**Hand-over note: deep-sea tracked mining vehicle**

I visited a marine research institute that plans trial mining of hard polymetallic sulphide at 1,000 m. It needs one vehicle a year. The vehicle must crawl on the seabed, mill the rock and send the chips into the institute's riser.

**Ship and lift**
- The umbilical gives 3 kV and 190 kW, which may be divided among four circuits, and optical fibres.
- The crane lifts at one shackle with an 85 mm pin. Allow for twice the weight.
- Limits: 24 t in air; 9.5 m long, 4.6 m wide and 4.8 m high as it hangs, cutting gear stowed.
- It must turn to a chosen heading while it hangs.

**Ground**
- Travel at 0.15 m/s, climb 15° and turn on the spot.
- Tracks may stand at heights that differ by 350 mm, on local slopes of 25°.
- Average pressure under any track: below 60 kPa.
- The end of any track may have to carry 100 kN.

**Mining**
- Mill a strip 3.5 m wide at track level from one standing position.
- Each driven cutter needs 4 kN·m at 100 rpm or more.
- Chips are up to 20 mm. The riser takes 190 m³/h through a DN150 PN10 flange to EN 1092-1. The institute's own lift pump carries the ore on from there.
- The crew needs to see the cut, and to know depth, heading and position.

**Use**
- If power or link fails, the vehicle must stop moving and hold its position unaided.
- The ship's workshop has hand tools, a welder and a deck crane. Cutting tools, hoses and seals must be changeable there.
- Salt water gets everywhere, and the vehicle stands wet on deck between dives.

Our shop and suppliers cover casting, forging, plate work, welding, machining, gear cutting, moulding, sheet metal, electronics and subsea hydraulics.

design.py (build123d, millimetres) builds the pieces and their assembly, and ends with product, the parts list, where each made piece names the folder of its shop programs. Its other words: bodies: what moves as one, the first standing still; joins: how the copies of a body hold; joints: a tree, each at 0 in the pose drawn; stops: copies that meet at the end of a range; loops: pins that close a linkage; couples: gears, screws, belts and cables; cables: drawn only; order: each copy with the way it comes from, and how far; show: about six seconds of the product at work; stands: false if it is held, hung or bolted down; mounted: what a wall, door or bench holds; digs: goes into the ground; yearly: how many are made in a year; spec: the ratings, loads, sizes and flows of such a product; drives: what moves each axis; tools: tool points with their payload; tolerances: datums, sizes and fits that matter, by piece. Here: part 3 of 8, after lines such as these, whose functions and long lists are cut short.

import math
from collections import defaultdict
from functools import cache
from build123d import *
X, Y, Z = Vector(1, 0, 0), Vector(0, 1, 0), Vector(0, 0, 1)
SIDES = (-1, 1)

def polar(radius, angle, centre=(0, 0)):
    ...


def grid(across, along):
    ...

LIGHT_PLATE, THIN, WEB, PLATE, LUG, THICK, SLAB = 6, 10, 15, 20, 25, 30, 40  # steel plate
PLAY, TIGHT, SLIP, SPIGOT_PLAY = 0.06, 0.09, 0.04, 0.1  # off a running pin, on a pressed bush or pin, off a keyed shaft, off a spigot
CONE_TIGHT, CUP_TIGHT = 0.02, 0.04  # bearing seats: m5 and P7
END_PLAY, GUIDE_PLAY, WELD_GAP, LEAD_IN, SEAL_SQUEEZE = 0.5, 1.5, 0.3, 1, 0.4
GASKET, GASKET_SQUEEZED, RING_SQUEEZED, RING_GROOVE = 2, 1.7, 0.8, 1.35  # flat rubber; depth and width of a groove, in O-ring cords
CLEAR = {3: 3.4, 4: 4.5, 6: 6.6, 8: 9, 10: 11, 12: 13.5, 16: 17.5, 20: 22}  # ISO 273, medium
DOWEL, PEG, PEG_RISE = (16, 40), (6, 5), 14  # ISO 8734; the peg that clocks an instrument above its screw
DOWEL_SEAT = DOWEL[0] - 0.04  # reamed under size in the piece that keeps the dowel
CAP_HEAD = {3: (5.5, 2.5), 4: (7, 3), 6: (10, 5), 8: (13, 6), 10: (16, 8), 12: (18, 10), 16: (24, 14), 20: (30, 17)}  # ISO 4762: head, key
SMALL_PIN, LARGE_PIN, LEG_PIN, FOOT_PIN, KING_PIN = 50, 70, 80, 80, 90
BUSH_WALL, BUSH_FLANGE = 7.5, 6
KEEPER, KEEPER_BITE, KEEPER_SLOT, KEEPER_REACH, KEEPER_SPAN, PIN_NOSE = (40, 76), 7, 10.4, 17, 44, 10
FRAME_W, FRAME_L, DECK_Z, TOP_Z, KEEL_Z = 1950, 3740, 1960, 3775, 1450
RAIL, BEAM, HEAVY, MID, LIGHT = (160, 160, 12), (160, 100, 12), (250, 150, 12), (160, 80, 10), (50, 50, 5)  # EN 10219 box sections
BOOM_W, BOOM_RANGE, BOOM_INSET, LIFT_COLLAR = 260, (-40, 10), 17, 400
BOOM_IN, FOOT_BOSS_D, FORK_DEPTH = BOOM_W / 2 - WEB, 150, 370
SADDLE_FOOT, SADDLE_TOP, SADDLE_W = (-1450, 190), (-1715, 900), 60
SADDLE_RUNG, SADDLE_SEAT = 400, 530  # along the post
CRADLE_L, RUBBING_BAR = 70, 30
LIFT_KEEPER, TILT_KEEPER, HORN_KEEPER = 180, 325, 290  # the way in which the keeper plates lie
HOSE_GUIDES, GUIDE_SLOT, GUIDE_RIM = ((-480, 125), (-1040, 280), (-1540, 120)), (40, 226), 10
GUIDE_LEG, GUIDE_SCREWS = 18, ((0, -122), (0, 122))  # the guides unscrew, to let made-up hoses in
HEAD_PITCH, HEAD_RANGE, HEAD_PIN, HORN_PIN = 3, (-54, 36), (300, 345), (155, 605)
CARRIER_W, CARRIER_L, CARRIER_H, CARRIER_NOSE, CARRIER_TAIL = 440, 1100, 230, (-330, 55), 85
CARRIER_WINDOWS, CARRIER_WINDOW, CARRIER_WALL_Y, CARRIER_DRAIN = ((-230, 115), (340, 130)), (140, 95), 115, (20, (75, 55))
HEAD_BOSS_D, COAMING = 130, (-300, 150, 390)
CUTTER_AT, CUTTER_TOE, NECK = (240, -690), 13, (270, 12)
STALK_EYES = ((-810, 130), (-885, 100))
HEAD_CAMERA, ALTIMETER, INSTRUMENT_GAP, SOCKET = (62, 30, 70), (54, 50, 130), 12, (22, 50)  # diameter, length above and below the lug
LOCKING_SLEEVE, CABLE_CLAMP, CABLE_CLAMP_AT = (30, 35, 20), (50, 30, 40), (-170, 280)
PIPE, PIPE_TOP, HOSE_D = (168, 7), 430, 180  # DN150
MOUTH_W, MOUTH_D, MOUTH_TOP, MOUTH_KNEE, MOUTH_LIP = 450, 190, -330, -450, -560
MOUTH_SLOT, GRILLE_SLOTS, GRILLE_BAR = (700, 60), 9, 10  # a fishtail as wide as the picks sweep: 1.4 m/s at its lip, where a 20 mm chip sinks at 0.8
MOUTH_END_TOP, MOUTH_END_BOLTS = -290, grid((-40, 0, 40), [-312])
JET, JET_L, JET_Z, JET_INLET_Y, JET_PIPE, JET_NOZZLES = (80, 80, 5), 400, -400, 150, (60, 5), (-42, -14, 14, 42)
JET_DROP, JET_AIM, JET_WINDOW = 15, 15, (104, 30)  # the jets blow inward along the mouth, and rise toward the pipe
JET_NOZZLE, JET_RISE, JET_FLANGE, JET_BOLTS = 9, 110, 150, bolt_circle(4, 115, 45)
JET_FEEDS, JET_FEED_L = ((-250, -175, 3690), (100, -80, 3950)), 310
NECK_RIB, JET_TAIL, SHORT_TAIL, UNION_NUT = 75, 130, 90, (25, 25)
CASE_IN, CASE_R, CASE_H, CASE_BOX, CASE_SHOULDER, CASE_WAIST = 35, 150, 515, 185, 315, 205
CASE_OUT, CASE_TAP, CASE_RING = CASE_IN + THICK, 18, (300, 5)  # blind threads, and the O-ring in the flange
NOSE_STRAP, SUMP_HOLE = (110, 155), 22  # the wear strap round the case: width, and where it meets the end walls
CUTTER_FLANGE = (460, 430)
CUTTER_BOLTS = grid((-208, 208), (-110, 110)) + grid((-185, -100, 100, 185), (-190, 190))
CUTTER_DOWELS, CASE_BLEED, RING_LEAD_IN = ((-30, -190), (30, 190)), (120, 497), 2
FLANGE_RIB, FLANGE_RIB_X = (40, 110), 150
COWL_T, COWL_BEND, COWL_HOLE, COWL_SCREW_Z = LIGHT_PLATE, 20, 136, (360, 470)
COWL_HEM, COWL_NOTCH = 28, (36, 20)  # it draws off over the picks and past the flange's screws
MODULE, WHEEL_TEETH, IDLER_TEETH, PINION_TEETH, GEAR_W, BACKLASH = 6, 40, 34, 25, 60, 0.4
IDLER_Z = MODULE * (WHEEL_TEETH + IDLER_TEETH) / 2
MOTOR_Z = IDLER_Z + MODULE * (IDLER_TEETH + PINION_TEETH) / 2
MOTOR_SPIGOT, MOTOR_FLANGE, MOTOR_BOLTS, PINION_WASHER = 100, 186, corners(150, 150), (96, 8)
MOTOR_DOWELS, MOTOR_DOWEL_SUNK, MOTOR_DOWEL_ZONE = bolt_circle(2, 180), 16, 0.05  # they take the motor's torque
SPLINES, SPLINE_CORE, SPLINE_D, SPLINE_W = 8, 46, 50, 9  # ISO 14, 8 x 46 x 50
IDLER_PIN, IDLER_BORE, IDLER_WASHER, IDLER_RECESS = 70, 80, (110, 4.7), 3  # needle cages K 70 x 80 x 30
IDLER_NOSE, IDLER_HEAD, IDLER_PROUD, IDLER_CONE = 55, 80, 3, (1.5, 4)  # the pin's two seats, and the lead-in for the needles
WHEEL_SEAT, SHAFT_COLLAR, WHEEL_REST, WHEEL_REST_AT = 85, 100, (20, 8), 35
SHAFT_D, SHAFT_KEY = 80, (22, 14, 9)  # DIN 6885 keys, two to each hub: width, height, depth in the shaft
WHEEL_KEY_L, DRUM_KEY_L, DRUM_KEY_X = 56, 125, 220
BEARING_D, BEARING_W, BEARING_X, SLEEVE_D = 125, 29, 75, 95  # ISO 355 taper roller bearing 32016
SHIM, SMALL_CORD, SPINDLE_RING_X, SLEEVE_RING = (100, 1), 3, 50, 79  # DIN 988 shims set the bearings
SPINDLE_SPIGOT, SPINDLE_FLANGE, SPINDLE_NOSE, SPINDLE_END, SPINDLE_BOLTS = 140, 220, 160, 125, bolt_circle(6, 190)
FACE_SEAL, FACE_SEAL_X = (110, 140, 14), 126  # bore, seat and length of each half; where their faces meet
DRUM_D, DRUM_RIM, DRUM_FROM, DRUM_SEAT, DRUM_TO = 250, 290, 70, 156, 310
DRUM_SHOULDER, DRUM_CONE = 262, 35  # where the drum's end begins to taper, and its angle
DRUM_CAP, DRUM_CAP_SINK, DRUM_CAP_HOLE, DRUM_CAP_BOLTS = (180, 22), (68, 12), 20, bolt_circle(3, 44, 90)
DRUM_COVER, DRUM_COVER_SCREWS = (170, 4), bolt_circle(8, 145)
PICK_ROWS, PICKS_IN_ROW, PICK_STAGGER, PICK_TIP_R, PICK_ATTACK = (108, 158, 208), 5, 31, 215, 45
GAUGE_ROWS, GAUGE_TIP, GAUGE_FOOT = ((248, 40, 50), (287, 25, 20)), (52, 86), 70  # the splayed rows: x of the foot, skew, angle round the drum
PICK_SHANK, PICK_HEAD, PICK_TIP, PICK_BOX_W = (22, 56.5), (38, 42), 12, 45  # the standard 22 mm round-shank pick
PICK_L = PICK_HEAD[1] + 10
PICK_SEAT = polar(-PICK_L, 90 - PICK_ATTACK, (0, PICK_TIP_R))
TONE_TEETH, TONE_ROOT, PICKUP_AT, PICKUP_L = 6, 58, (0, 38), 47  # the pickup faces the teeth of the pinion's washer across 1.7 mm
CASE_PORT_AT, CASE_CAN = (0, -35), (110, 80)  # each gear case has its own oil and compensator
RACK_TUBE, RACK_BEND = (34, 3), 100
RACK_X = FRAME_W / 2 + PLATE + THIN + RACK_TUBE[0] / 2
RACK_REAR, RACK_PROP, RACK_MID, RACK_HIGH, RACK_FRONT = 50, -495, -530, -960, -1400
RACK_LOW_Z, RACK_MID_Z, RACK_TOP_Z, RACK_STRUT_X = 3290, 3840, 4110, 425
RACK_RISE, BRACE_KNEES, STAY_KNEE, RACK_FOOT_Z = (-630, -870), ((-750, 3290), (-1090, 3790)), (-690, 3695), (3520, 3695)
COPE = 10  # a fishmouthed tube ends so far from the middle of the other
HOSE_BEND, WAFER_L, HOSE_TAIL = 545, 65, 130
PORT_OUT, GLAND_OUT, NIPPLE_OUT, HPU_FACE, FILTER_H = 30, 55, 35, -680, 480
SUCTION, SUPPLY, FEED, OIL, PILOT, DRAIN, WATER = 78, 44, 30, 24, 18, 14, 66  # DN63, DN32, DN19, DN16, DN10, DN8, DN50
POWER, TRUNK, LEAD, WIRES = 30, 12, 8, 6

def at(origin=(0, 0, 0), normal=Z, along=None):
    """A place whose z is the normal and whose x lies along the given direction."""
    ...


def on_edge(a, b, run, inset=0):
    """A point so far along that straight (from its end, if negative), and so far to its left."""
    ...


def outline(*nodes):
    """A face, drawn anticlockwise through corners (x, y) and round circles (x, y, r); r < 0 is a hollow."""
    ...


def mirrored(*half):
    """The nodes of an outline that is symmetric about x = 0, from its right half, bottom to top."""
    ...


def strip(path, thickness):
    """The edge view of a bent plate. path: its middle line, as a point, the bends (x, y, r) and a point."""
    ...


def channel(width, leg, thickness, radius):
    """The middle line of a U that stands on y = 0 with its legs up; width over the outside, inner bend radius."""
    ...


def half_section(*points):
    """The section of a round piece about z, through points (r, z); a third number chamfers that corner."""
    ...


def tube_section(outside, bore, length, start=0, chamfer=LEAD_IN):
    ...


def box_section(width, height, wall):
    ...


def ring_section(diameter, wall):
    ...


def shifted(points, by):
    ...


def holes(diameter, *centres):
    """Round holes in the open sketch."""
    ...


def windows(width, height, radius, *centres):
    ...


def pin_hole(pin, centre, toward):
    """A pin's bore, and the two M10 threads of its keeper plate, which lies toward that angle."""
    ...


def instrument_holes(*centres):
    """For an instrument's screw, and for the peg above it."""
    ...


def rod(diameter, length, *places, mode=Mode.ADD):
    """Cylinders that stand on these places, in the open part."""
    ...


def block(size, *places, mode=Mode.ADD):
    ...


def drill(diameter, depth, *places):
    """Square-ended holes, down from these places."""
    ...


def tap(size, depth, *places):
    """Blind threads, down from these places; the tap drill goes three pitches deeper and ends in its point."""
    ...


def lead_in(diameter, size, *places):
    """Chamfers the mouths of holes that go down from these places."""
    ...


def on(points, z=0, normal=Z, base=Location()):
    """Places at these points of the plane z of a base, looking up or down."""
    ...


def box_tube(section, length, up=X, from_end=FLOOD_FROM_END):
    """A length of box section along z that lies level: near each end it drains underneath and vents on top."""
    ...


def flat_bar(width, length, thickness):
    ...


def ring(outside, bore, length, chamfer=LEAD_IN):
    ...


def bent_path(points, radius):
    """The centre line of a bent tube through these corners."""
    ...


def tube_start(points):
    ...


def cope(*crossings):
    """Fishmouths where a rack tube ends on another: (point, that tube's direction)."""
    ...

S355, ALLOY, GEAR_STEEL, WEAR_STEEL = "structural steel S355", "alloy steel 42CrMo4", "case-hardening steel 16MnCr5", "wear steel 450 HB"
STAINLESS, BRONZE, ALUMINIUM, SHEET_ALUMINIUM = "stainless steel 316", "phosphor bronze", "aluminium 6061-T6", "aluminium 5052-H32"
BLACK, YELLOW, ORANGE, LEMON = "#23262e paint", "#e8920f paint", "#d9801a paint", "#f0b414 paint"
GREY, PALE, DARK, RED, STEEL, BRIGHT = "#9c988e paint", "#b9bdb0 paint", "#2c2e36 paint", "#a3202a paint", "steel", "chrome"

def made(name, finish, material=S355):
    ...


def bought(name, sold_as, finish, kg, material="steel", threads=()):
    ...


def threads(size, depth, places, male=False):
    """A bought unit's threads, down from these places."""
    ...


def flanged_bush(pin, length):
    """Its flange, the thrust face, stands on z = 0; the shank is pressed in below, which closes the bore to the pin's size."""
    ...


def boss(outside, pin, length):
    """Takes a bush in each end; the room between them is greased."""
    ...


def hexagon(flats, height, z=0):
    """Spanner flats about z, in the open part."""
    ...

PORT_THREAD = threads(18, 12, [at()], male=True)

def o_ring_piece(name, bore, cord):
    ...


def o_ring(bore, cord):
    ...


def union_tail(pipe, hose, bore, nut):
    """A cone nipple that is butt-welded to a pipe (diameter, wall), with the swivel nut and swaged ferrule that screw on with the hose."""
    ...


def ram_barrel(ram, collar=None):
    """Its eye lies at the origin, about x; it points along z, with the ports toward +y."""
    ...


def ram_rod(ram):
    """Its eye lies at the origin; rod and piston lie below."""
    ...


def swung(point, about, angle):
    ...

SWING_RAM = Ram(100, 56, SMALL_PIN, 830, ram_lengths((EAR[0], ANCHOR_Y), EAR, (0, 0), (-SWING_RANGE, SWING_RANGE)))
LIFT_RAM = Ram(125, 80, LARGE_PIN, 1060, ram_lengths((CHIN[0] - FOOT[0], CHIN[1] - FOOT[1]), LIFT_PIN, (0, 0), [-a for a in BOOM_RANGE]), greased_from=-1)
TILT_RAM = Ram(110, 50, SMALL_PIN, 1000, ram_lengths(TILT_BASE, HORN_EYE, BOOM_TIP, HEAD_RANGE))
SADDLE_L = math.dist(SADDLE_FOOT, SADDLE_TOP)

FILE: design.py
@made("Saddle post", YELLOW)
def make_saddle_post():
    half = SADDLE_W / 2
    with BuildPart() as post:
        with BuildSketch():
            add(outline((0, 0, half), (half, SADDLE_SEAT - 70), (70, SADDLE_SEAT - 10), (70, SADDLE_SEAT + 90), (0, SADDLE_L - half, half),
                        (-70, SADDLE_SEAT + 90), (-70, SADDLE_SEAT - 10), (-half, SADDLE_SEAT - 70)))
        extrude(amount=THIN)
    return post.part


@made("Saddle rung", YELLOW)
def make_saddle_rung():
    return box_tube(LIGHT, BOOM_W, Y)


CRADLE_PATH = channel(BOOM_W, 90, LIGHT_PLATE, 30)


@made("Saddle cradle", YELLOW)
def make_saddle_cradle():
    with BuildPart() as cradle:
        extrude(strip(CRADLE_PATH, LIGHT_PLATE), CRADLE_L, Z)
    return cradle.part


@made("Rubbing bar", YELLOW)
def make_rubbing_bar():
    """Rounds an edge of the cradle for the hose that slides over it."""
    with BuildPart() as bar:
        rod(RUBBING_BAR, BOOM_W, (0, 0))
    return bar.part


@made("Guide foot", YELLOW)
def make_guide_foot():
    with BuildPart() as foot:
        with BuildSketch():
            RectangleRounded(30, GUIDE_SLOT[1] + 2 * GUIDE_LEG + 6, 6)
            holes(8, *GUIDE_SCREWS)
        extrude(amount=WEB)
    return foot.part


GUIDE_REACH = GUIDE_SLOT[0] + GUIDE_RIM


def hose_bridge(slot, screws):
    """A bridge that is screwed over the hoses onto its foot at x = 0."""
    wide, inner, outer = slot[0], slot[1] / 2, slot[1] / 2 + GUIDE_LEG
    with BuildPart() as guide:
        with BuildSketch():
            add(outline((0, -outer), (GUIDE_REACH - 2, 2 - outer, 2), (GUIDE_REACH - 2, outer - 2, 2), (0, outer),
                        (0, inner), (wide - 8, inner - 8, -8), (wide - 8, 8 - inner, -8), (0, -inner)))
        extrude(amount=PLATE)
        drill(CLEAR[8], GUIDE_REACH, *(at((GUIDE_REACH, y, PLATE / 2), X) for x, y in screws))
    return guide.part


@made("Hose guide", YELLOW)
def make_hose_guide():
    return hose_bridge(GUIDE_SLOT, GUIDE_SCREWS)


@bought("Swing barrel", SWING_RAM.name, YELLOW, 32, threads=threads(8, 12, SWING_RAM.nipples[:1]))
def make_swing_barrel():
    return ram_barrel(SWING_RAM)


@bought("Swing rod", SWING_RAM.name, BRIGHT, 24, threads=threads(8, 12, SWING_RAM.nipples[1:]))
def make_swing_rod():
    return ram_rod(SWING_RAM)


@bought("Lift barrel", LIFT_RAM.name, YELLOW, 58, threads=threads(8, 12, LIFT_RAM.nipples[:1]))
def make_lift_barrel():
    return ram_barrel(LIFT_RAM, LIFT_COLLAR)


@bought("Lift rod", LIFT_RAM.name, "#59625f paint", 48, threads=threads(8, 12, LIFT_RAM.nipples[1:]))
def make_lift_rod():
    return ram_rod(LIFT_RAM)


@bought("Tilt barrel", TILT_RAM.name, YELLOW, 56, threads=threads(8, 12, TILT_RAM.nipples[:1]))
def make_tilt_barrel():
    return ram_barrel(TILT_RAM)


@bought("Tilt rod", TILT_RAM.name, BRIGHT, 16, threads=threads(8, 12, TILT_RAM.nipples[1:]))
def make_tilt_rod():
    return ram_rod(TILT_RAM)


# ---------------------------------------------------------------- head carrier, suction mouth and jets
CARRIER_IN, CARRIER_END = CARRIER_W / 2 - WEB, CARRIER_L / 2
NOSE_BEND = (CARRIER_NOSE[0], CARRIER_H - 70, 60)
NOSE_TIP = (-CARRIER_END, CARRIER_NOSE[1], 0)
DECK_PATH = [(CARRIER_WALL_Y, CARRIER_H - 10), NOSE_BEND, (8 - CARRIER_END, PLATE + 14)]


@made("Carrier floor", YELLOW)
def make_carrier_floor():
    with BuildPart() as floor:
        with BuildSketch():
            RectangleRounded(CARRIER_W + 20, CARRIER_L + 20, 15)
            holes(PIPE[0] + WELD_GAP, (0, 0))
            holes(60, *((0, s * 400) for s in SIDES))  # the necks flood through these
        extrude(amount=PLATE)
    return floor.part


@made("Carrier side", YELLOW)
def make_carrier_side():
    with BuildPart() as side:
        with BuildSketch():
            add(outline((-CARRIER_END, PLATE), (CARRIER_END, PLATE), (CARRIER_END - 20, CARRIER_H - 20, 20), (*NOSE_BEND[:2], 70), NOSE_TIP))
            windows(*CARRIER_WINDOW, 12, *CARRIER_WINDOWS)
            holes(*CARRIER_DRAIN)
        extrude(amount=WEB)
    return side.part


@made("Carrier deck", YELLOW)
def make_carrier_deck():
    with BuildPart() as deck:
        extrude(strip(DECK_PATH, THIN), 2 * CARRIER_IN, Z)
        drill(PIPE[0] + WELD_GAP, 2 * THIN, at((0, CARRIER_H, CARRIER_IN), Y))
    return deck.part


@made("Carrier wall", YELLOW)
def make_carrier_wall():
    return flat_bar(2 * CARRIER_IN, CARRIER_H - 10 - PLATE, WEB)


@made("Carrier tail", YELLOW)
def make_carrier_tail():
    return flat_bar(2 * CARRIER_IN, CARRIER_TAIL - PLATE, WEB)


@made("Horn", YELLOW)
def make_horn():
    front = CARRIER_WALL_Y + WEB
    with BuildPart() as horn:
        with BuildSketch():
            add(outline((front, PLATE), (CARRIER_END - 60, PLATE), (*HEAD_PIN, 110), (*HORN_PIN, 55), (front - 25, CARRIER_H + 40), (front, CARRIER_H)))
            holes(HEAD_BOSS_D + WELD_GAP, HEAD_PIN)
            pin_hole(SMALL_PIN, HORN_PIN, HORN_KEEPER)
        extrude(amount=LUG)
    return horn.part


HEAD_BOSS_L = 2 * (BOOM_IN - BUSH_FLANGE - END_PLAY)


@made("Head boss", YELLOW)
def make_head_boss():
    return boss(HEAD_BOSS_D, LARGE_PIN, HEAD_BOSS_L)


@made("Head bush", "bronze", BRONZE)
def make_head_bush():
    return flanged_bush(LARGE_PIN, 70)


@made("Coaming", YELLOW)
def make_coaming():
    front, back, top = COAMING
    deck = CARRIER_H - 5
    with BuildPart() as coaming:
        with BuildSketch():
            add(outline((front, deck), (CARRIER_WALL_Y, deck), (back, deck + 60), (back - 20, top - 20, 20), (front + 70, top - 80, 70)))
        extrude(amount=WEB)
    return coaming.part


@made("Sensor stalk", YELLOW)
def make_sensor_stalk():
    foot = [on_edge(NOSE_BEND, (*DECK_PATH[-1], 0), run, -THIN / 2) for run in (-110, -35)]
    knee = (STALK_EYES[0][0] + 70, STALK_EYES[0][1] + 25)
    with BuildPart() as stalk:
        with BuildSketch():
            add(outline(foot[1], foot[0], (*knee, 32), (*STALK_EYES[1], 24), (knee[0], knee[1] - 42)))
            instrument_holes(*STALK_EYES)
            add(outline((foot[0][0] - 70, foot[0][1] - 4, 9), (knee[0] + 25, knee[1] - 8, 9)), mode=Mode.SUBTRACT)
        extrude(amount=THIN)
    return stalk.part


INSTRUMENT_LUG = [at((0, 0, 0), -X)]


def instrument(diameter, above, below):
    """A round instrument that looks down z; its tapped lug lies at the origin and faces -x."""
    centre = (diameter / 2 + INSTRUMENT_GAP, 0)
    with BuildPart() as case:
        rod(diameter, above + below, (*centre, -below))
        rod(diameter + 6, 18, (*centre, -below), (*centre, above - 18))
        rod(*SOCKET, (*centre, above))
        block((26, 30, 40), (13, 0, -20))
        rod(PEG[0] - 0.2, PEG[1], at((0, 0, PEG_RISE), -X))
        drill(diameter - 16, 4, at((*centre, -below), -Z))
        drill(10, 18, *INSTRUMENT_LUG)
    return case.part


def socket_top(diameter, above, below):
    return Pos(diameter / 2 + INSTRUMENT_GAP, 0, above + SOCKET[1])


def lug_and_socket(size):
    return [*threads(10, 18, INSTRUMENT_LUG), *threads(SOCKET[0], LOCKING_SLEEVE[1], [socket_top(*size)], male=True)]


@bought("Head camera", "subsea Ethernet camera, 24 V 6 W", "stainless steel", 1.4, "stainless steel", lug_and_socket(HEAD_CAMERA))
def make_head_camera():
    return instrument(*HEAD_CAMERA)


@bought("Altimeter", "subsea echo sounder, 24 V 3 W", "stainless steel", 1.8, "stainless steel", lug_and_socket(ALTIMETER))
def make_altimeter():
    return instrument(*ALTIMETER)


@bought("Locking sleeve", "locking sleeve for a wet-mate subsea plug, acetal", "#a3202a plastic", 0.025, "POM",
        threads(SOCKET[0], LOCKING_SLEEVE[1], [at((0, 0, -LOCKING_SLEEVE[1]), -Z)]))
def make_locking_sleeve():
    radius, skirt, nose = LOCKING_SLEEVE[0] / 2, *LOCKING_SLEEVE[1:]
    bore = LEAD / 2 + 0.5
    with BuildPart() as sleeve:
        revolve(half_section((SOCKET[0] / 2, -skirt), (radius, -skirt, 1), (radius, 4), (LEAD, nose), (bore, nose), (bore, 0), (SOCKET[0] / 2, 0)), Axis.Z)
    return sleeve.part


@bought("Cable clamp", "pipe clamp DIN 3015-1 size 3 for 18 mm, with its weld plate, cover plate and two screws, stainless", "#5a5c58 paint", 0.15, "stainless steel")
def make_cable_clamp():
    long, wide, high = CABLE_CLAMP
    with BuildPart() as clamp:
        block((long - 2, wide - 2, high), (0, 0, 0))
        block((long, wide, 3), (0, 0, 0), (0, 0, high - 3))
        rod(CAP_HEAD[6][0], 6, *((s * long / 3, 0, high) for s in SIDES))
        drill(PILOT + 0.2, wide, at((0, wide / 2, high / 2), Y))
    return clamp.part


NECK_FROM = CASE_H + 2 * LUG
NECK_L = -CUTTER_AT[1] / math.cos(math.radians(CUTTER_TOE)) - NECK_FROM


@made("Neck", YELLOW)
def make_neck():
    with BuildPart() as neck:
        extrude(ring_section(*NECK), 2 * NECK_L)
        split(bisect_by=Plane((0, 0, NECK_L), z_dir=(0, -math.sin(math.radians(CUTTER_TOE)), math.cos(math.radians(CUTTER_TOE)))), keep=Keep.BOTTOM)
    return neck.part


@made("Neck rib", YELLOW)
def make_neck_rib():
    return flat_bar(NECK_RIB, NECK_L - THIN / 2 * math.tan(math.radians(CUTTER_TOE)), THIN)


@made("Neck flange", YELLOW)
def make_neck_flange():
    with BuildPart() as flange:
        with BuildSketch():
            RectangleRounded(*CUTTER_FLANGE, 15)
            holes(20, *CUTTER_BOLTS)
            holes(DOWEL_SEAT, *CUTTER_DOWELS)
        extrude(amount=LUG)
    return flange.part


@made("Head pipe", YELLOW)
def make_head_pipe():
    with BuildPart() as pipe:
        extrude(ring_section(*PIPE), PIPE_TOP - HOSE_TAIL - MOUTH_TOP)
    return pipe.part


@bought("Slurry tail", "weld-on barbed hose spigot DN150 with two bolted band clamps", YELLOW, 6)
def make_slurry_tail():
    """Drawn with the end of the hose, which pulls off once the clamps are slack."""
    bore, cuff, bands = PIPE[0] / 2 - PIPE[1], HOSE_D / 2, (45, 95)
    with BuildPart() as tail:
        revolve(half_section((bore, 0), (PIPE[0] / 2, 0), (PIPE[0] / 2, 30), (cuff, 30, 2), (cuff, HOSE_TAIL), (bore, HOSE_TAIL)), Axis.Z)
        for z in bands:
            revolve(tube_section(HOSE_D + 6, HOSE_D - 4, 26, z, 0.5), Axis.Z)
            block((50, 22, 26), (0, -cuff - 7, z))
    return tail.part


@bought("Water tail", "weld-on cone nipple G2 with the swivel nut and ferrule of a DN50 hose", "#8a8078 paint", 1)
def make_water_tail():
    return union_tail(JET_PIPE, WATER, 48, 75)


MOUTH_THROAT = Vector(0, PIPE[0] / 2 - PIPE[1], MOUTH_TOP - THIN)
MOUTH_FALL = Vector(0, MOUTH_SLOT[1] / 2, MOUTH_LIP) - MOUTH_THROAT  # down the inside of the rear wall
SKIRT_FALL = Vector((MOUTH_SLOT[0] - MOUTH_W) / 2, 0, MOUTH_LIP - MOUTH_KNEE)  # down the inside of the left skirt
GRILLE_Z = MOUTH_LIP + LIGHT_PLATE * MOUTH_FALL.normalized().Y - THIN


@made("Mouth roof", YELLOW)
def make_mouth_roof():
    with BuildPart() as roof:
        with BuildSketch():
            Rectangle(MOUTH_W, MOUTH_D)
            holes(PIPE[0] - 2 * PIPE[1], (0, 0))
        extrude(amount=THIN)
    return roof.part


@made("Suction mouth", YELLOW)
def make_suction_mouth():
    """One of its two walls, which lean together between the drums; y runs down from the roof."""
    knee = MOUTH_FALL.length * (MOUTH_KNEE - MOUTH_THROAT.Z) / MOUTH_FALL.Z
    with BuildPart() as wall:
        with BuildSketch():
            add(outline(*mirrored((MOUTH_W / 2, 0), (MOUTH_W / 2, knee), (MOUTH_SLOT[0] / 2, MOUTH_FALL.length))))
        extrude(amount=LIGHT_PLATE)
    return wall.part


@made("Mouth skirt", YELLOW)
def make_mouth_skirt():
    """Roofs the mouth over the gauge picks; y runs down from the knee."""
    lip = MOUTH_SLOT[1] / 2 + GRILLE_BAR
    with BuildPart() as skirt:
        with BuildSketch():
            add(outline(*mirrored((lip - MOUTH_FALL.Y * SKIRT_FALL.Z / MOUTH_FALL.Z, 0), (lip, SKIRT_FALL.length))))
        extrude(amount=LIGHT_PLATE)
    return skirt.part


@made("Mouth end", LEMON)
def make_mouth_end():
    """Carries a jet manifold, and unbolts with it to open the mouth and free the motor cowls."""
    low, high = MOUTH_KNEE + LIGHT_PLATE * SKIRT_FALL.normalized().X + END_PLAY, MOUTH_END_TOP
    with BuildPart() as end:
        with BuildSketch():
            add(outline(*mirrored((MOUTH_D / 2, low), (MOUTH_D / 2, MOUTH_TOP), (50, high - 15, 15))))
            windows(*JET_WINDOW, 12, (0, JET_Z - JET_DROP + 5))
            holes(CLEAR[12], *MOUTH_END_BOLTS)
        extrude(amount=LUG)
    return end.part


@made("Grille", DARK)
def make_grille():
    wide, deep = MOUTH_SLOT
    pitch = (wide + GRILLE_BAR) / GRILLE_SLOTS
    with BuildPart() as grille:
        with BuildSketch():
            RectangleRounded(wide + 2 * GRILLE_BAR, deep + 2 * GRILLE_BAR, 4)
            with GridLocations(pitch, 0, GRILLE_SLOTS, 1):
                RectangleRounded(pitch - GRILLE_BAR, deep, 5, mode=Mode.SUBTRACT)
        extrude(amount=THIN)
    return grille.part


@made("Mouth hanger", YELLOW)
def make_mouth_hanger():
    with BuildPart() as hanger:
        with BuildSketch():
            add(outline((-65, MOUTH_TOP), (65, MOUTH_TOP), (10, 0), (-120, 0), (-120, MOUTH_TOP + 60)))
            add(outline((-65, MOUTH_TOP + 65, 20), (10, MOUTH_TOP + 55, 20), (-35, -50, 15), (-75, -50, 15)), mode=Mode.SUBTRACT)
            holes(12, *MOUTH_END_BOLTS)
        extrude(amount=WEB)
    return hanger.part


def jet_manifold(s):
    """For side s; along z, with +y up."""
    aim = Vector(s * math.cos(math.radians(JET_AIM)), math.sin(math.radians(JET_AIM)))
    with BuildPart() as manifold:
        extrude(box_section(*JET), JET_L)
        drill(JET_PIPE[0] - 2 * JET_PIPE[1], JET[2] + 1, at((0, JET[1] / 2, JET_L / 2 + JET_INLET_Y), Y))
        drill(JET_NOZZLE, 3 * JET[2], *(at(Vector(s * JET[0] / 2, -JET_DROP, JET_L / 2 + y) + JET[2] * aim, aim) for y in JET_NOZZLES))
    return manifold.part


@made("Jet manifold", LEMON)
def make_jet_manifold():
    return jet_manifold(-1)


@made("Left jet manifold", LEMON)
def make_left_jet_manifold():
    return jet_manifold(1)


@made("Jet cap", LEMON)
def make_jet_cap():
    with BuildPart() as cap:
        with BuildSketch():
            RectangleRounded(JET[0] - 4, JET[1] - 4, 2 * JET[2] - 2)
        extrude(amount=6)
    return cap.part


@made("Jet inlet", LEMON)
def make_jet_inlet():
    with BuildPart() as inlet:
        extrude(ring_section(*JET_PIPE), JET_RISE)
    return inlet.part


@made("Jet feed", "#8a8078 paint")
def make_jet_feed():
    with BuildPart() as feed:
        extrude(ring_section(*JET_PIPE), JET_FEED_L)
    return feed.part


@made("Jet feed stand", BLACK)
def make_jet_feed_stand():
    with BuildPart() as stand:
        with BuildSketch():
            add(outline((0, 0, JET_PIPE[0] - 15), *((s * 40, TOP_Z - JET_FEEDS[1][2]) for s in SIDES)))
            holes(JET_PIPE[0] + WELD_GAP, (0, 0))
        extrude(amount=THIN)
    return stand.part


@made("Jet flange", "#8a8078 paint")
def make_jet_flange():
    with BuildPart() as flange:
        with BuildSketch():
            Circle(JET_FLANGE / 2)
            holes(JET_PIPE[0] - 2 * JET_PIPE[1], (0, 0))
            holes(12, *JET_BOLTS)
        extrude(amount=WEB)
    return flange.part


@bought("Jet hose tail", "flanged hose tail DN50 with swaged ferrule and gasket", "stainless steel", 3, "stainless steel")
def make_jet_hose_tail():
    with BuildPart() as tail:
        revolve(half_section((25, 0), (JET_FLANGE / 2, 0), (JET_FLANGE / 2, 15, 1), (32, 15), (32, 40), (40, 45), (40, JET_TAIL, 2), (25, JET_TAIL)), Axis.Z)
        drill(CLEAR[12], 15, *on(JET_BOLTS, 15))
    return tail.part


# ---------------------------------------------------------------- cutters
def case_plate(idler_seat):
    """Its screw threads are blind, from the outer face; the case is filled and bled at its top corners."""
    seats = ((SPINDLE_SPIGOT, 0), (idler_seat, IDLER_Z), (MOTOR_SPIGOT, MOTOR_Z))
    with BuildPart() as plate:
        with BuildSketch():
            add(outline((0, 0, CASE_R), (CASE_R, CASE_H), (-CASE_R, CASE_H)))
            for bore, z in seats:
                holes(bore, (0, z))
            holes(18, CASE_BLEED)
        extrude(amount=THICK)
        tap(12, CASE_TAP, *on(SPINDLE_BOLTS + shifted(MOTOR_BOLTS, (0, MOTOR_Z)), THICK))
        for bore, z in seats:
            lead_in(bore, RING_LEAD_IN, at((0, z, 0), -Z) if bore == IDLER_NOSE else (0, z, THICK))
    return plate.part


@made("Gear case plate", YELLOW)
def make_gear_case_plate():
    """Takes the head of the idler pin, and its keeper."""
    with BuildPart() as plate:
        add(case_plate(IDLER_HEAD))
        tap(10, CASE_TAP, *((s * KEEPER_SPAN / 2, IDLER_Z + IDLER_HEAD / 2 + KEEPER_REACH, THICK) for s in SIDES))
    return plate.part


@made("Motor plate", YELLOW)
def make_motor_plate():
    """The gear case's other side: it takes the nose of the idler pin, and the motor's dowels."""
    with BuildPart() as plate:
        add(case_plate(IDLER_NOSE))
        drill(DOWEL_SEAT, MOTOR_DOWEL_SUNK, *on(shifted(MOTOR_DOWELS, (0, MOTOR_Z)), THICK))
    return plate.part


RIM_R = CASE_R - THIN / 2 - 3
RIM_PATH = [(-RIM_R, CASE_H), (0, 0, RIM_R), (RIM_R, CASE_H)]
SUMP = at((0, -RIM_R - THIN / 2, CASE_IN), -Y)
WHEEL_REST_R = math.sqrt((RIM_R - THIN / 2) ** 2 - (WHEEL_REST[0] / 2) ** 2)


@made("Gear case rim", YELLOW)
def make_gear_case_rim():
    with BuildPart() as rim:
        extrude(strip(RIM_PATH, THIN), 2 * CASE_IN, Z)
        drill(18, 2 * THIN, SUMP)
    return rim.part


STRAP_R = CASE_R + THIN / 2
STRAP_PATH = [(-STRAP_R, NOSE_STRAP[1]), (0, 0, STRAP_R), (STRAP_R, NOSE_STRAP[1])]


@made("Nose strap", YELLOW, WEAR_STEEL)
def make_nose_strap():
    """Rubs on the ridge between the drums, 55 mm inside the picks."""
    with BuildPart() as strap:
        extrude(strip(STRAP_PATH, THIN), NOSE_STRAP[0], Z)
        drill(SUMP_HOLE, 2 * THIN, at((0, -CASE_R - THIN, NOSE_STRAP[0] / 2), -Y))
    return strap.part


@bought("Sump plug", "magnetic taper plug DIN 906 M18 x 1.5 with hexagon socket, stainless", "stainless steel", 0.015, "stainless steel", threads(18, THIN, [at()], male=True))
def make_sump_plug():
    """Lies flush, out of the rock's way."""
    with BuildPart() as plug:
        revolve(tube_section(18, 0, THIN, -THIN, 0.5), Axis.Z)
        with BuildSketch():
            RegularPolygon(4, 6, major_radius=False)
        extrude(amount=-5, mode=Mode.SUBTRACT)
    return plug.part


@made("Wheel rest", YELLOW)
def make_wheel_rest():
    """Two in the sump cradle the drum wheel 3 mm under its axis, until the shaft's lead-in lifts it off them."""
    return flat_bar(2 * CASE_IN - THIN, *WHEEL_REST)


SHOULDER = (CASE_BOX - COWL_BEND, CASE_SHOULDER, COWL_BEND)
WAIST = (CASE_OUT, CASE_WAIST, 0)


@made("Cutter end wall", YELLOW)
def make_cutter_end_wall():
    with BuildPart() as wall:
        with BuildSketch():
            add(outline(*mirrored((NOSE_STRAP[0] / 2, NOSE_STRAP[1]), WAIST, SHOULDER, (CASE_BOX, CASE_H))))
            windows(130, 105, 15, (0, CASE_H - 75))
        extrude(amount=PLATE)
        tap(8, 16, *(at((s * CASE_BOX, z, PLATE / 2), s * X) for s, z in grid(SIDES, COWL_SCREW_Z)))
    return wall.part


@made("Flange rib", YELLOW)
def make_flange_rib():
    wide, high = FLANGE_RIB
    with BuildPart() as rib:
        with BuildSketch():
            add(outline((0, 0), (0, -high), (12, -high), (wide, -12), (wide, 0)))
        extrude(amount=THIN)
    return rib.part


CASE_GROOVE = (CASE_RING[0], RING_GROOVE * CASE_RING[1], RING_SQUEEZED * CASE_RING[1])  # inner diameter, width, depth


@made("Cutter flange", YELLOW)
def make_cutter_flange():
    inner, wide, deep = CASE_GROOVE
    with BuildPart() as flange:
        with BuildSketch():
            RectangleRounded(*CUTTER_FLANGE, 15)
            windows(2 * CASE_IN, 2 * RIM_R - THIN, 3, (0, 0))
            holes(CLEAR[20], *CUTTER_BOLTS)
            holes(DOWEL[0], *CUTTER_DOWELS)
        extrude(amount=LUG)
        with BuildSketch(Plane.XY.offset(LUG)):
            add(ring_section(inner + 2 * wide, wide))
        extrude(amount=-deep, mode=Mode.SUBTRACT)
    return flange.part


@o_ring_piece("Case O-ring", *CASE_RING)
def make_case_o_ring():
    return o_ring(*CASE_RING)


COWL_PATH = [(CASE_BOX + COWL_T / 2, CASE_H - 3), (*SHOULDER[:2], -COWL_BEND - COWL_T / 2), on_edge(WAIST, SHOULDER, COWL_HEM, -COWL_T / 2)]
COWL_W, COWL_SCREWS = 2 * (CASE_R + PLATE), grid((-CASE_R - PLATE / 2, CASE_R + PLATE / 2), COWL_SCREW_Z)


@made("Motor cowl", YELLOW)
def make_motor_cowl():
    face = CASE_BOX + COWL_T
    with BuildPart() as cowl:
        extrude(strip(COWL_PATH, COWL_T), COWL_W, Z)
        drill(COWL_HOLE, COWL_T, at((face, MOTOR_Z, COWL_W / 2), X))
        block((*COWL_NOTCH, COWL_T), *(at((CASE_BOX, COWL_PATH[0][1] - COWL_NOTCH[1] / 2, COWL_W / 2 + y), X, Z) for x, y in CUTTER_BOLTS[:2]), mode=Mode.SUBTRACT)
        drill(CLEAR[8], COWL_T, *(at((face, z, COWL_W / 2 + y), X) for y, z in COWL_SCREWS))
    return cowl.part


def gear_outline(teeth):
    """Involute teeth, 20 degrees, with the root fillet that the hob leaves; one tooth lies on +x."""
    pitch, pressure, step = MODULE * teeth / 2, math.radians(20), 360 / teeth
    nose, half_tooth = 0.2 * MODULE, math.pi * MODULE / 4 - BACKLASH / 2
    depth = 1.25 * MODULE - nose
    land = math.pi * MODULE / 2 - half_tooth - depth * math.tan(pressure) - nose / math.cos(pressure)

    def on_fillet(angle):
        shift = depth * math.tan(math.radians(angle))
        x, y = polar(nose, 180 - angle, (pitch - depth, shift))
        return math.hypot(x, y), step / 2 - math.degrees(math.atan2(y, x) - (shift - land) / pitch)

    def on_involute(radius):
        roll = math.acos(pitch * math.cos(pressure) / radius)
        return radius, math.degrees(half_tooth / pitch + math.tan(pressure) - pressure - math.tan(roll) + roll)

    flank = [on_fillet(angle) for angle in (0, 30, 50, 62, 70)]
    low = flank[-1][0]
    flank += [on_involute(low + (pitch + MODULE - low) * k / 4) for k in range(1, 5)]
    tooth = [(r, -angle) for r, angle in flank] + [(pitch + MODULE, 0)] + flank[::-1] + [(flank[0][0], step / 2)]
    points = [polar(r, angle + k * step) for k in range(teeth) for r, angle in tooth]
    return Face(Wire([Edge.make_three_point_arc(*(points + points)[k:k + 3]) for k in range(0, len(points), 2)]))


def keyway_span(bore):
    """Over a hub's two keyways."""
    return bore + 2 * (SHAFT_KEY[1] - SHAFT_KEY[2] + 0.4)


def keyways(bore, start, length):
    block((keyway_span(bore), SHAFT_KEY[0], length), (0, 0, start), mode=Mode.SUBTRACT)


def spline_points(diameter, width):
    """The corners of the straight splines; between them the line stays inside the core."""
    half, root = width / 2, SPLINE_CORE / 2 - 2
    top = math.sqrt((diameter / 2) ** 2 - half ** 2)
    return [swung(point, (0, 0), 360 * k / SPLINES) for k in range(SPLINES) for point in ((root, -half), (top, -half), (top, half), (root, half))]


SPLINE_BROACH = spline_points(SPLINE_D + 1, SPLINE_W)


def gear_blank(teeth, bore):
    extrude(gear_outline(teeth), GEAR_W, Z)
    revolve(half_section((0, 0), (bore / 2 + LEAD_IN, 0), (bore / 2, LEAD_IN), (bore / 2, GEAR_W - LEAD_IN), (bore / 2 + LEAD_IN, GEAR_W), (0, GEAR_W)), Axis.Z, mode=Mode.SUBTRACT)

@made("Drum wheel", STEEL, GEAR_STEEL)
def make_drum_wheel():
    with BuildPart() as wheel:
        gear_blank(WHEEL_TEETH, WHEEL_SEAT)
        keyways(WHEEL_SEAT, 0, GEAR_W)
    return wheel.part


IDLER_HOLLOW = [(IDLER_WASHER[0] / 2, GEAR_W + IDLER_RECESS), (IDLER_WASHER[0] / 2, GEAR_W), (IDLER_BORE / 2 + LEAD_IN, GEAR_W), (IDLER_BORE / 2, GEAR_W - LEAD_IN)]
IDLER_HOLLOW += [(r, GEAR_W - z) for r, z in reversed(IDLER_HOLLOW)]


@made("Idler gear", STEEL, GEAR_STEEL)
def make_idler_gear():
    """Its hardened bore is the needles' outer race; a washer pressed into each face shuts the cages in."""
    with BuildPart() as wheel:
        extrude(Pos(0, 0, -IDLER_RECESS) * gear_outline(IDLER_TEETH), GEAR_W + 2 * IDLER_RECESS, Z)
        revolve(half_section((0, GEAR_W + IDLER_RECESS), *IDLER_HOLLOW, (0, -IDLER_RECESS)), Axis.Z, mode=Mode.SUBTRACT)
    return wheel.part


@made("Pinion", STEEL, GEAR_STEEL)
def make_pinion():
    with BuildPart() as wheel:
        gear_blank(PINION_TEETH, SPLINE_CORE)
        extrude(outline(*SPLINE_BROACH), GEAR_W, Z, mode=Mode.SUBTRACT)
    return wheel.part


@bought("Needle cage", "needle roller and cage assembly K 70 x 80 x 30", STEEL, 0.2)
def make_needle_cage():
    """Drawn as a plain ring."""
    return ring(IDLER_BORE - SLIP, IDLER_PIN + SLIP, GEAR_W / 2 - 0.2, 0.5)


@made("Idler washer", "bronze", BRONZE)
def make_idler_washer():
    return ring(IDLER_WASHER[0] + TIGHT, IDLER_PIN + 1, IDLER_WASHER[1], 0.5)


IDLER_GROOVES = [(IDLER_NOSE - 5, SPINDLE_RING_X, 4), (IDLER_HEAD - 5, -SPINDLE_RING_X, 4)]  # floor, middle, width


def ring_groove(floor, middle, wide):
    """For a small O-ring round a spigot about z, in the open part."""
    outside = floor / 2 + SMALL_CORD
    revolve(half_section((floor / 2, middle - wide / 2), (outside, middle - wide / 2), (outside, middle + wide / 2), (floor / 2, middle + wide / 2)), Axis.Z, mode=Mode.SUBTRACT)


@made("Idler pin", BRIGHT, GEAR_STEEL)
def make_idler_pin():
    """Goes in by hand, nose first, until its shoulder stops on the motor plate; the needles' race between its two sealed seats touches neither plate."""
    nose, race, head, end = (IDLER_NOSE - PLAY) / 2, IDLER_PIN / 2, (IDLER_HEAD - PLAY) / 2, -CASE_OUT - IDLER_PROUD
    with BuildPart() as pin:
        revolve(half_section((0, end), (head, end, LEAD_IN), (head, -CASE_IN, LEAD_IN), (race, -CASE_IN), (race, CASE_IN - IDLER_CONE[1]), (race - IDLER_CONE[0], CASE_IN),
                             (nose, CASE_IN), (nose, CASE_OUT, 3), (0, CASE_OUT)), Axis.Z)
        for groove in IDLER_GROOVES:
            ring_groove(*groove)
        block((2 * KEEPER_BITE, IDLER_HEAD, IDLER_PROUD), (IDLER_HEAD / 2, 0, end), mode=Mode.SUBTRACT)  # the keeper's flat
    return pin.part


@o_ring_piece("Nose O-ring", IDLER_GROOVES[0][0], SMALL_CORD)
def make_nose_o_ring():
    return o_ring(IDLER_GROOVES[0][0], SMALL_CORD)


@o_ring_piece("Pin O-ring", IDLER_GROOVES[1][0], SMALL_CORD)
def make_pin_o_ring():
    return o_ring(IDLER_GROOVES[1][0], SMALL_CORD)


@made("Pinion washer", STEEL, "steel C45")
def make_pinion_washer():
    """Holds the pinion on, and is the speed pickup's tone wheel."""
    diameter, thick = PINION_WASHER
    with BuildPart() as washer:
        with BuildSketch():
            Circle(diameter / 2)
            holes(CLEAR[12], (0, 0))
            with PolarLocations(diameter / 2, TONE_TEETH):
                RectangleRounded(diameter - TONE_ROOT, 22, 4, mode=Mode.SUBTRACT)
        extrude(amount=thick)
    return washer.part


CUTTER_MOTOR = "cam-lobe radial piston motor 950 cm3, 21 MPa, 2.97 kN m, with splined shaft, shaft seal, case drain port, O-ring on its spigot, two jig-bored dowel holes and cross-port relief valves set to 18 MPa"
MOTOR_NOSE, MOTOR_CAM, MOTOR_BODY = CASE_OUT - GEAR_W / 2, (226, 95), 185  # cam ring: diameter, length
CUTTER_PORTS = [Vector(0, across, MOTOR_BODY + 15) for across in (-35, 35)]
CUTTER_DRAIN = Vector(-42, 0, MOTOR_BODY + 15)


@bought("Cutter motor", CUTTER_MOTOR, DARK, 27)
def make_cutter_motor():
    """Its flange stands on z = 0, the shaft points down. Eight pistons of 41 mm make six strokes of 15 mm a turn."""
    (outside, long), spigot, valves = MOTOR_CAM, (MOTOR_SPIGOT - SPIGOT_PLAY) / 2, COWL_HOLE / 2 - 3
    with BuildPart() as motor:
        with BuildSketch():
            RectangleRounded(MOTOR_FLANGE, MOTOR_FLANGE, 18)
        extrude(amount=long)
        revolve(half_section((0, -15), (spigot, -15, 1), (spigot, 0), (outside / 2, 0), (outside / 2, long, 12), (valves, long), (valves, MOTOR_BODY, 6), (0, MOTOR_BODY)), Axis.Z)
        rod(40, 15, *(port - 15 * Z for port in CUTTER_PORTS))
        rod(28, 15, CUTTER_DRAIN - 15 * Z)
        drill(DOWEL[0] + SPIGOT_PLAY, DOWEL[1] - MOTOR_DOWEL_SUNK + 1, *on([(y, x) for x, y in MOTOR_DOWELS], 0, -Z))
        drill(CLEAR[12], long, *on(MOTOR_BOLTS, long))
        revolve(half_section((0, -15), (32, -15), (32, 30), (95, 30), (95, 82), (0, 82)), Axis.Z, mode=Mode.SUBTRACT)
    return motor.part


MOTOR_END = [at((0, 0, 2 - MOTOR_NOSE - GEAR_W), -Z)]


@bought("Cutter motor shaft", CUTTER_MOTOR, STEEL, 13, threads=threads(12, 26, MOTOR_END))
def make_cutter_motor_shaft():
    end, shaft, journal = MOTOR_END[0].position.Z, (SPLINE_CORE - SLIP) / 2, 32 - PLAY / 2
    with BuildPart() as rotor:
        revolve(half_section((0, end), (shaft, end, 1), (shaft, -MOTOR_NOSE), (journal, -MOTOR_NOSE), (journal, 30.3), (93, 30.3), (93, 81.7), (0, 81.7)), Axis.Z)
        extrude(Pos(0, 0, end) * outline(*spline_points(SPLINE_D, SPLINE_W - SLIP)), -MOTOR_NOSE - end, Z)
        drill(12, 28, *MOTOR_END)
    return rotor.part


@made("Gear cover", YELLOW)
def make_gear_cover():
    with BuildPart() as cover:
        with BuildSketch():
            RectangleRounded(MOTOR_FLANGE, MOTOR_FLANGE, 18)
            holes(CLEAR[12], *MOTOR_BOLTS)
            holes(18, PICKUP_AT, CASE_PORT_AT)
        extrude(amount=PLATE)
    return cover.part


@made("Gear cover gasket", "black rubber", "rubber NBR")
def make_gear_cover_gasket():
    with BuildPart() as gasket:
        with BuildSketch():
            RectangleRounded(MOTOR_FLANGE, MOTOR_FLANGE, 18)
            holes(CLEAR[12], *MOTOR_BOLTS)
            holes(MOTOR_SPIGOT, (0, 0))
        extrude(amount=GASKET)
    return gasket.part


@bought("Speed pickup", "subsea inductive speed pickup M18 x 1.5 with O-ring seal, 24 V", "stainless steel", 0.2, "stainless steel", threads(18, 20, [at()], male=True))
def make_speed_pickup():
    with BuildPart() as pickup:
        revolve(half_section((0, -PICKUP_L), (7, -PICKUP_L), (7, -20), (9, -20), (9, 0), (14, 0), (14, 10, 1), (9, 10), (9, 50), (0, 50)), Axis.Z)
    return pickup.part


@bought("Case compensator", "screw-in diaphragm oil compensator 0.5 L, 34 to 69 kPa, M18 x 1.5, with level sensor on RS-485, 24 V", "#8a8078 paint", 1.1, "aluminium", PORT_THREAD)
def make_case_compensator():
    radius, high = CASE_CAN[0] / 2, CASE_CAN[1]
    with BuildPart() as can:
        revolve(half_section((0, -12), (9, -12, 1), (9, 0), (radius, 0, 3), (radius, high, 6), (9, high), (9, high + NIPPLE_OUT, 1), (0, high + NIPPLE_OUT)), Axis.Z)
        hexagon(24, 10, high)
        drill(8, 15, (30, 0, high))  # open to the sea
    return can.part


SHAFT_END, SHAFT_SEAT = DRUM_TO - 1, BEARING_X + BEARING_W
KEY_SLOTS = [(-DRUM_KEY_X, DRUM_KEY_L, SHAFT_D), (0, WHEEL_KEY_L + SHAFT_KEY[0], WHEEL_SEAT), (DRUM_KEY_X, DRUM_KEY_L, SHAFT_D)]  # middle, length, seat
SHAFT_STEPS = [(SHAFT_D - SLIP, -SHAFT_END, -SHAFT_SEAT), (SHAFT_D + CONE_TIGHT, -SHAFT_SEAT, LEAD_IN - GEAR_W / 2), (WHEEL_SEAT - CONE_TIGHT, LEAD_IN - GEAR_W / 2, GEAR_W / 2),
               (SHAFT_COLLAR, GEAR_W / 2, BEARING_X - SHIM[1]), (SHAFT_D + CONE_TIGHT, BEARING_X - SHIM[1], SHAFT_SEAT), (SHAFT_D - SLIP, SHAFT_SEAT, SHAFT_END)]  # diameter, from, to


@made("Drum shaft", STEEL, ALLOY)
def make_drum_shaft():
    """The bearing seat passes freely through the wheel, which slides up to the collar. The bearings are pressed on; sleeves and drums slide."""
    (end, _, _), (seat, _, nose), (wheel, _, face), (collar, _, back) = ((d / 2, a, b) for d, a, b in SHAFT_STEPS[:4])
    with BuildPart() as shaft:
        revolve(half_section((0, -SHAFT_END), (end, -SHAFT_END, RING_LEAD_IN), (end, -SHAFT_SEAT), (seat, -SHAFT_SEAT), (seat, nose), (wheel, nose + wheel - seat), (wheel, face),
                             (collar, face, LEAD_IN), (collar, back, LEAD_IN), (seat, back), (seat, SHAFT_SEAT), (end, SHAFT_SEAT), (end, SHAFT_END, RING_LEAD_IN), (0, SHAFT_END)), Axis.Z)
        for middle, length, diameter in KEY_SLOTS:
            with BuildSketch(*(Plane(at((s * (diameter / 2 - SHAFT_KEY[2]), 0, middle), s * X, Z)) for s in SIDES)):
                SlotOverall(length, SHAFT_KEY[0])
            extrude(amount=SHAFT_KEY[0], mode=Mode.SUBTRACT)
        tap(12, 26, *on(DRUM_CAP_BOLTS, SHAFT_END), *on(DRUM_CAP_BOLTS, -SHAFT_END, -Z))
    return shaft.part


@bought("Wheel key", f"parallel key DIN 6885 B 22 x 14 x {WHEEL_KEY_L}", STEEL, 0.14)
def make_wheel_key():
    return flat_bar(WHEEL_KEY_L, SHAFT_KEY[0] - SLIP, SHAFT_KEY[1])


@bought("Drum key", f"parallel key DIN 6885 A 22 x 14 x {DRUM_KEY_L}", STEEL, 0.29)
def make_drum_key():
    with BuildPart() as key:
        with BuildSketch():
            SlotOverall(DRUM_KEY_L - 0.2, SHAFT_KEY[0] - SLIP)
        extrude(amount=SHAFT_KEY[1])
    return key.part


@made("Wheel spacer", STEEL, "steel C45")
def make_wheel_spacer():
    return ring(SLEEVE_D, SHAFT_D + 0.1, BEARING_X - SHIM[1] - GEAR_W / 2, 0.5)


@bought("Bearing shim", "shim pack DIN 988 80 x 100, 1 mm in all", STEEL, 0.02)
def make_bearing_shim():
    return ring(SHIM[0], SHAFT_D + 0.1, SHIM[1], 0.1)


CUP_FLOOR = FACE_SEAL_X + FACE_SEAL[2]


@made("Seal sleeve", STEEL, "steel C45")
def make_seal_sleeve():
    """Lies in the oil, clear of the face seal, and sets its fitted length."""
    return ring(SLEEVE_D, SHAFT_D + 0.1, CUP_FLOOR - SHAFT_SEAT, 0.5)


@made("Seal cup", "stainless steel", STAINLESS)
def make_seal_cup():
    """Turns with the drum and carries half of the face seal; an O-ring in its floor seals it on the shaft. z is the distance from the cutter's middle."""
    bore, recess, seat, rim, groove = SHAFT_D / 2 + 0.05, SLEEVE_RING / 2 + SMALL_CORD, FACE_SEAL[1] / 2, 2 * FACE_SEAL_X - SPINDLE_END, CUP_FLOOR + RING_GROOVE * SMALL_CORD
    with BuildPart() as cup:
        revolve(half_section((seat, rim, LEAD_IN), (SPINDLE_NOSE / 2, rim, LEAD_IN), (SPINDLE_NOSE / 2, DRUM_SEAT, LEAD_IN), (bore, DRUM_SEAT, LEAD_IN),
                             (bore, groove), (recess, groove), (recess, CUP_FLOOR, 0.5), (seat, CUP_FLOOR)), Axis.Z)
    return cup.part


@o_ring_piece("Sleeve O-ring", SLEEVE_RING, SMALL_CORD)
def make_sleeve_o_ring():
    return o_ring(SLEEVE_RING, SMALL_CORD)


SPINDLE_GROOVE = (SPINDLE_SPIGOT - 5, SPINDLE_RING_X, 4)  # floor, middle, width


@o_ring_piece("Carrier O-ring", SPINDLE_GROOVE[0], SMALL_CORD)
def make_carrier_o_ring():
    return o_ring(SPINDLE_GROOVE[0], SMALL_CORD)


@made("Bearing carrier", DARK, "steel C45")
def make_bearing_carrier():
    """z is the distance from the cutter's middle."""
    spigot, seat, back = (SPINDLE_SPIGOT - SPIGOT_PLAY) / 2, (BEARING_D - CUP_TIGHT) / 2, CASE_IN + 5
    mouth, step = FACE_SEAL[1] / 2, FACE_SEAL_X - FACE_SEAL[2]
    with BuildPart() as carrier:
        revolve(half_section((seat - 7, back, LEAD_IN), (spigot, back, LEAD_IN), (spigot, CASE_OUT), (SPINDLE_FLANGE / 2, CASE_OUT), (SPINDLE_FLANGE / 2, CASE_OUT + WEB, LEAD_IN),
                             (SPINDLE_NOSE / 2, CASE_OUT + WEB), (SPINDLE_NOSE / 2, SPINDLE_END, LEAD_IN), (mouth, SPINDLE_END, LEAD_IN), (mouth, step), (seat, step, LEAD_IN),
                             (seat, BEARING_X), (seat - 7, BEARING_X)), Axis.Z)
        ring_groove(*SPINDLE_GROOVE)
        drill(CLEAR[12], WEB, *on(SPINDLE_BOLTS, CASE_OUT + WEB))
    return carrier.part


DRUM_BEARING = "taper roller bearing 32016, 80 x 125 x 29"


@bought("Bearing cup", DRUM_BEARING, STEEL, 0.4)
def make_bearing_cup():
    with BuildPart() as cup:
        revolve(half_section((53.05, 0), (BEARING_D / 2, 0, 1.5), (BEARING_D / 2, 22), (59.05, 22)), Axis.Z)
    return cup.part


@bought("Bearing cone", DRUM_BEARING, STEEL, 0.9)
def make_bearing_cone():
    with BuildPart() as cone:
        revolve(half_section((SHAFT_D / 2, 0, 1.5), (48, 0), (53.3, 1.1), (59, 22), (54, BEARING_W), (SHAFT_D / 2, BEARING_W, 1.5)), Axis.Z)
    return cone.part


@bought("Drum seal", "half of a metal face seal 110 x 140 x 28: lapped chilled-iron ring on an NBR spring washer, 300 kPa", STEEL, 0.3)
def make_drum_seal():
    """Its washer stands on z = 0, grips the seat and presses the ring on its twin with 600 N; drawn as fitted."""
    bore, seat, long = FACE_SEAL[0] / 2, FACE_SEAL[1] / 2 + 0.02, FACE_SEAL[2]
    with BuildPart() as seal:
        revolve(half_section((seat - 5, 0), (seat, 0, 0.5), (seat, 7), (bore + 6, long - 4), (seat - 3, long - 4), (seat - 3, long), (seat - 6, long),
                             (bore, long - 1), (bore, 3), (bore + 4, 3)), Axis.Z)
    return seal.part


def drum_radius(x):
    return DRUM_D / 2 - max(x - DRUM_SHOULDER, 0) * math.tan(math.radians(DRUM_CONE))


@made("Drum", DARK)
def make_drum():
    """z is the distance from the cutter's middle."""
    over_flange, over_nose = SPINDLE_FLANGE / 2 + 3, SPINDLE_NOSE / 2 + 3
    with BuildPart() as drum:
        revolve(half_section((over_flange, DRUM_FROM, LEAD_IN), (DRUM_RIM / 2, DRUM_FROM, LEAD_IN), (DRUM_RIM / 2, DRUM_FROM + 14, 4), (DRUM_D / 2, DRUM_FROM + 14),
                             (DRUM_D / 2, DRUM_SHOULDER), (drum_radius(DRUM_TO), DRUM_TO), (SHAFT_D / 2, DRUM_TO, LEAD_IN), (SHAFT_D / 2, DRUM_SEAT, LEAD_IN), (over_nose, DRUM_SEAT),
                             (over_nose, DRUM_FROM + 27), (over_flange, DRUM_FROM + 27)), Axis.Z)
        keyways(SHAFT_D, DRUM_SEAT, DRUM_TO - DRUM_SEAT)
    return drum.part


@made("Drum cap", "#44464f paint", "steel C45")
def make_drum_cap():
    (diameter, thick), hole = DRUM_CAP, DRUM_CAP_HOLE / 2
    sink, floor = DRUM_CAP_SINK[0] / 2, thick - DRUM_CAP_SINK[1]
    with BuildPart() as cap:
        revolve(half_section((hole, 0, LEAD_IN), (diameter / 2, 0, LEAD_IN), (diameter / 2, thick, 4), (sink, thick, LEAD_IN), (sink, floor), (hole, floor)), Axis.Z)
        drill(CLEAR[12], floor, *on(DRUM_CAP_BOLTS, floor))
        drill(6, thick, *on(DRUM_COVER_SCREWS, thick))
    return cap.part


@made("Drum cover", "#44464f paint")
def make_drum_cover():
    with BuildPart() as cover:
        with BuildSketch():
            Circle(DRUM_COVER[0] / 2)
            holes(CLEAR[6], *DRUM_COVER_SCREWS, (0, 0))  # it floods through the middle one
        extrude(amount=DRUM_COVER[1])
    return cover.part


PICK_WAY = 90 - PICK_ATTACK
PICK_BOX_L = PICK_SHANK[1] + 2


def pick_place(seat):
    return at((*seat, PICK_BOX_W / 2), (*polar(1, PICK_WAY), 0))


@made("Pick box", DARK, WEAR_STEEL)
def make_pick_box():
    """Drawn about the drum's axis; its pick's tip lies on +y and leads toward +x."""
    over, under = (polar(s * 25, PICK_WAY + 90, PICK_SEAT) for s in (1, -1))
    with BuildPart() as box:
        with BuildSketch():
            add(outline(under, over, polar(-PICK_BOX_L, PICK_WAY, over), polar(DRUM_D / 2 - 30, 145), polar(DRUM_D / 2 - 30, 92)))
            holes(DRUM_D, (0, 0))
        extrude(amount=PICK_BOX_W)
        drill(PICK_SHANK[0], 2 * PICK_BOX_L, pick_place(PICK_SEAT))
    return box.part


GAUGE_SEAT = polar(-PICK_L, PICK_WAY, GAUGE_TIP)


@made("Gauge box", DARK, WEAR_STEEL)
def make_gauge_box():
    """Stands askew on its flat foot, y = 0, so that the carbide leads when the boom swings."""
    over, under = (polar(s * 25, PICK_WAY + 90, GAUGE_SEAT) for s in (1, -1))
    with BuildPart() as holder:
        with BuildSketch():
            add(outline(under, over, polar(-PICK_BOX_L, PICK_WAY, over), (-GAUGE_FOOT / 2, 0), (GAUGE_FOOT / 2, 0)))
        extrude(amount=PICK_BOX_W)
        drill(PICK_SHANK[0], 2 * PICK_BOX_L, pick_place(GAUGE_SEAT))
    return holder.part


@bought("Pick", "round-shank pick, 22 mm shank with retaining sleeve, 12 mm carbide tip", "#6f665c paint", 0.42)
def make_pick():
    (shank, long), (head, high) = PICK_SHANK, PICK_HEAD
    with BuildPart() as pick:
        revolve(half_section((0, -long), (shank / 2 + 0.02, -long, 2), (shank / 2 + 0.02, 0), (head / 2, 0), (head / 2, 12), (head / 2 - 4, 20), (PICK_TIP / 2 + 3, high),
                             (PICK_TIP / 2, high), (PICK_TIP / 2, high + 3), (1, PICK_L), (0, PICK_L)), Axis.Z)
    return pick.part


# ---------------------------------------------------------------- rack and camera
def rack_tube(points, *crossings):
    path = bent_path(points, RACK_BEND) if len(points) > 2 else Wire.make_polygon(points, close=False)
    with BuildPart() as tube:
        sweep(tube_start(points) * ring_section(*RACK_TUBE), path)
        if crossings:
            cope(*crossings)
    return tube.part


def rack_bar(length, first=X, last=X):
    """A straight tube along z between the middles of two others."""
    return rack_tube([(0, 0, COPE), (0, 0, length - COPE)], ((0, 0, 0), first), ((0, 0, length), last))


HOOP_SIDE = [(RACK_REAR - COPE, RACK_MID_Z), (RACK_RISE[0], RACK_MID_Z), (RACK_RISE[1], RACK_TOP_Z), (RACK_FRONT, RACK_TOP_Z)]
RACK_SIDES = {s: [(s * RACK_X, y, z) for y, z in HOOP_SIDE] + [(0, RACK_FRONT, RACK_TOP_Z)] for s in SIDES}
RACK_BRACE = [(0, RACK_REAR - COPE, RACK_LOW_Z), *((0, y, z) for y, z in BRACE_KNEES), (0, BRACE_KNEES[1][0], RACK_TOP_Z - COPE)]
STAY_WAY = Vector(0, RACK_HIGH - STAY_KNEE[0], RACK_TOP_Z - STAY_KNEE[1]).normalized()
RACK_STAY = [(0, -PLATE - THIN, STAY_KNEE[1]), (0, *STAY_KNEE), tuple(Vector(0, RACK_HIGH, RACK_TOP_Z) - COPE * STAY_WAY)]
RACK_POST_L = RACK_MID_Z - RACK_LOW_Z + 60
RACK_SLOPE = Vector(0, RACK_HIGH - RACK_MID, RACK_TOP_Z - RACK_MID_Z)
RACK_PAINT = "#3a3438 paint"


@made("Rack right side", RACK_PAINT, "mild steel S235")
def make_rack_right_side():
    return rack_tube(RACK_SIDES[-1], ((-RACK_X, RACK_REAR, RACK_MID_Z), Z))


@made("Rack left side", RACK_PAINT, "mild steel S235")
def make_rack_left_side():
    return rack_tube(RACK_SIDES[1], ((RACK_X, RACK_REAR, RACK_MID_Z), Z))


@made("Rack brace", RACK_PAINT, "mild steel S235")
def make_rack_brace():
    return rack_tube(RACK_BRACE, ((0, RACK_REAR, RACK_LOW_Z), Z), ((0, BRACE_KNEES[1][0], RACK_TOP_Z), Y))


@made("Rack stay", RACK_PAINT, "mild steel S235")
def make_rack_stay():
    return rack_tube(RACK_STAY, ((0, RACK_HIGH, RACK_TOP_Z), X))


@made("Rack post", RACK_PAINT, "mild steel S235")
def make_rack_post():
    return rack_tube([(0, 0, 0), (0, 0, RACK_POST_L)])
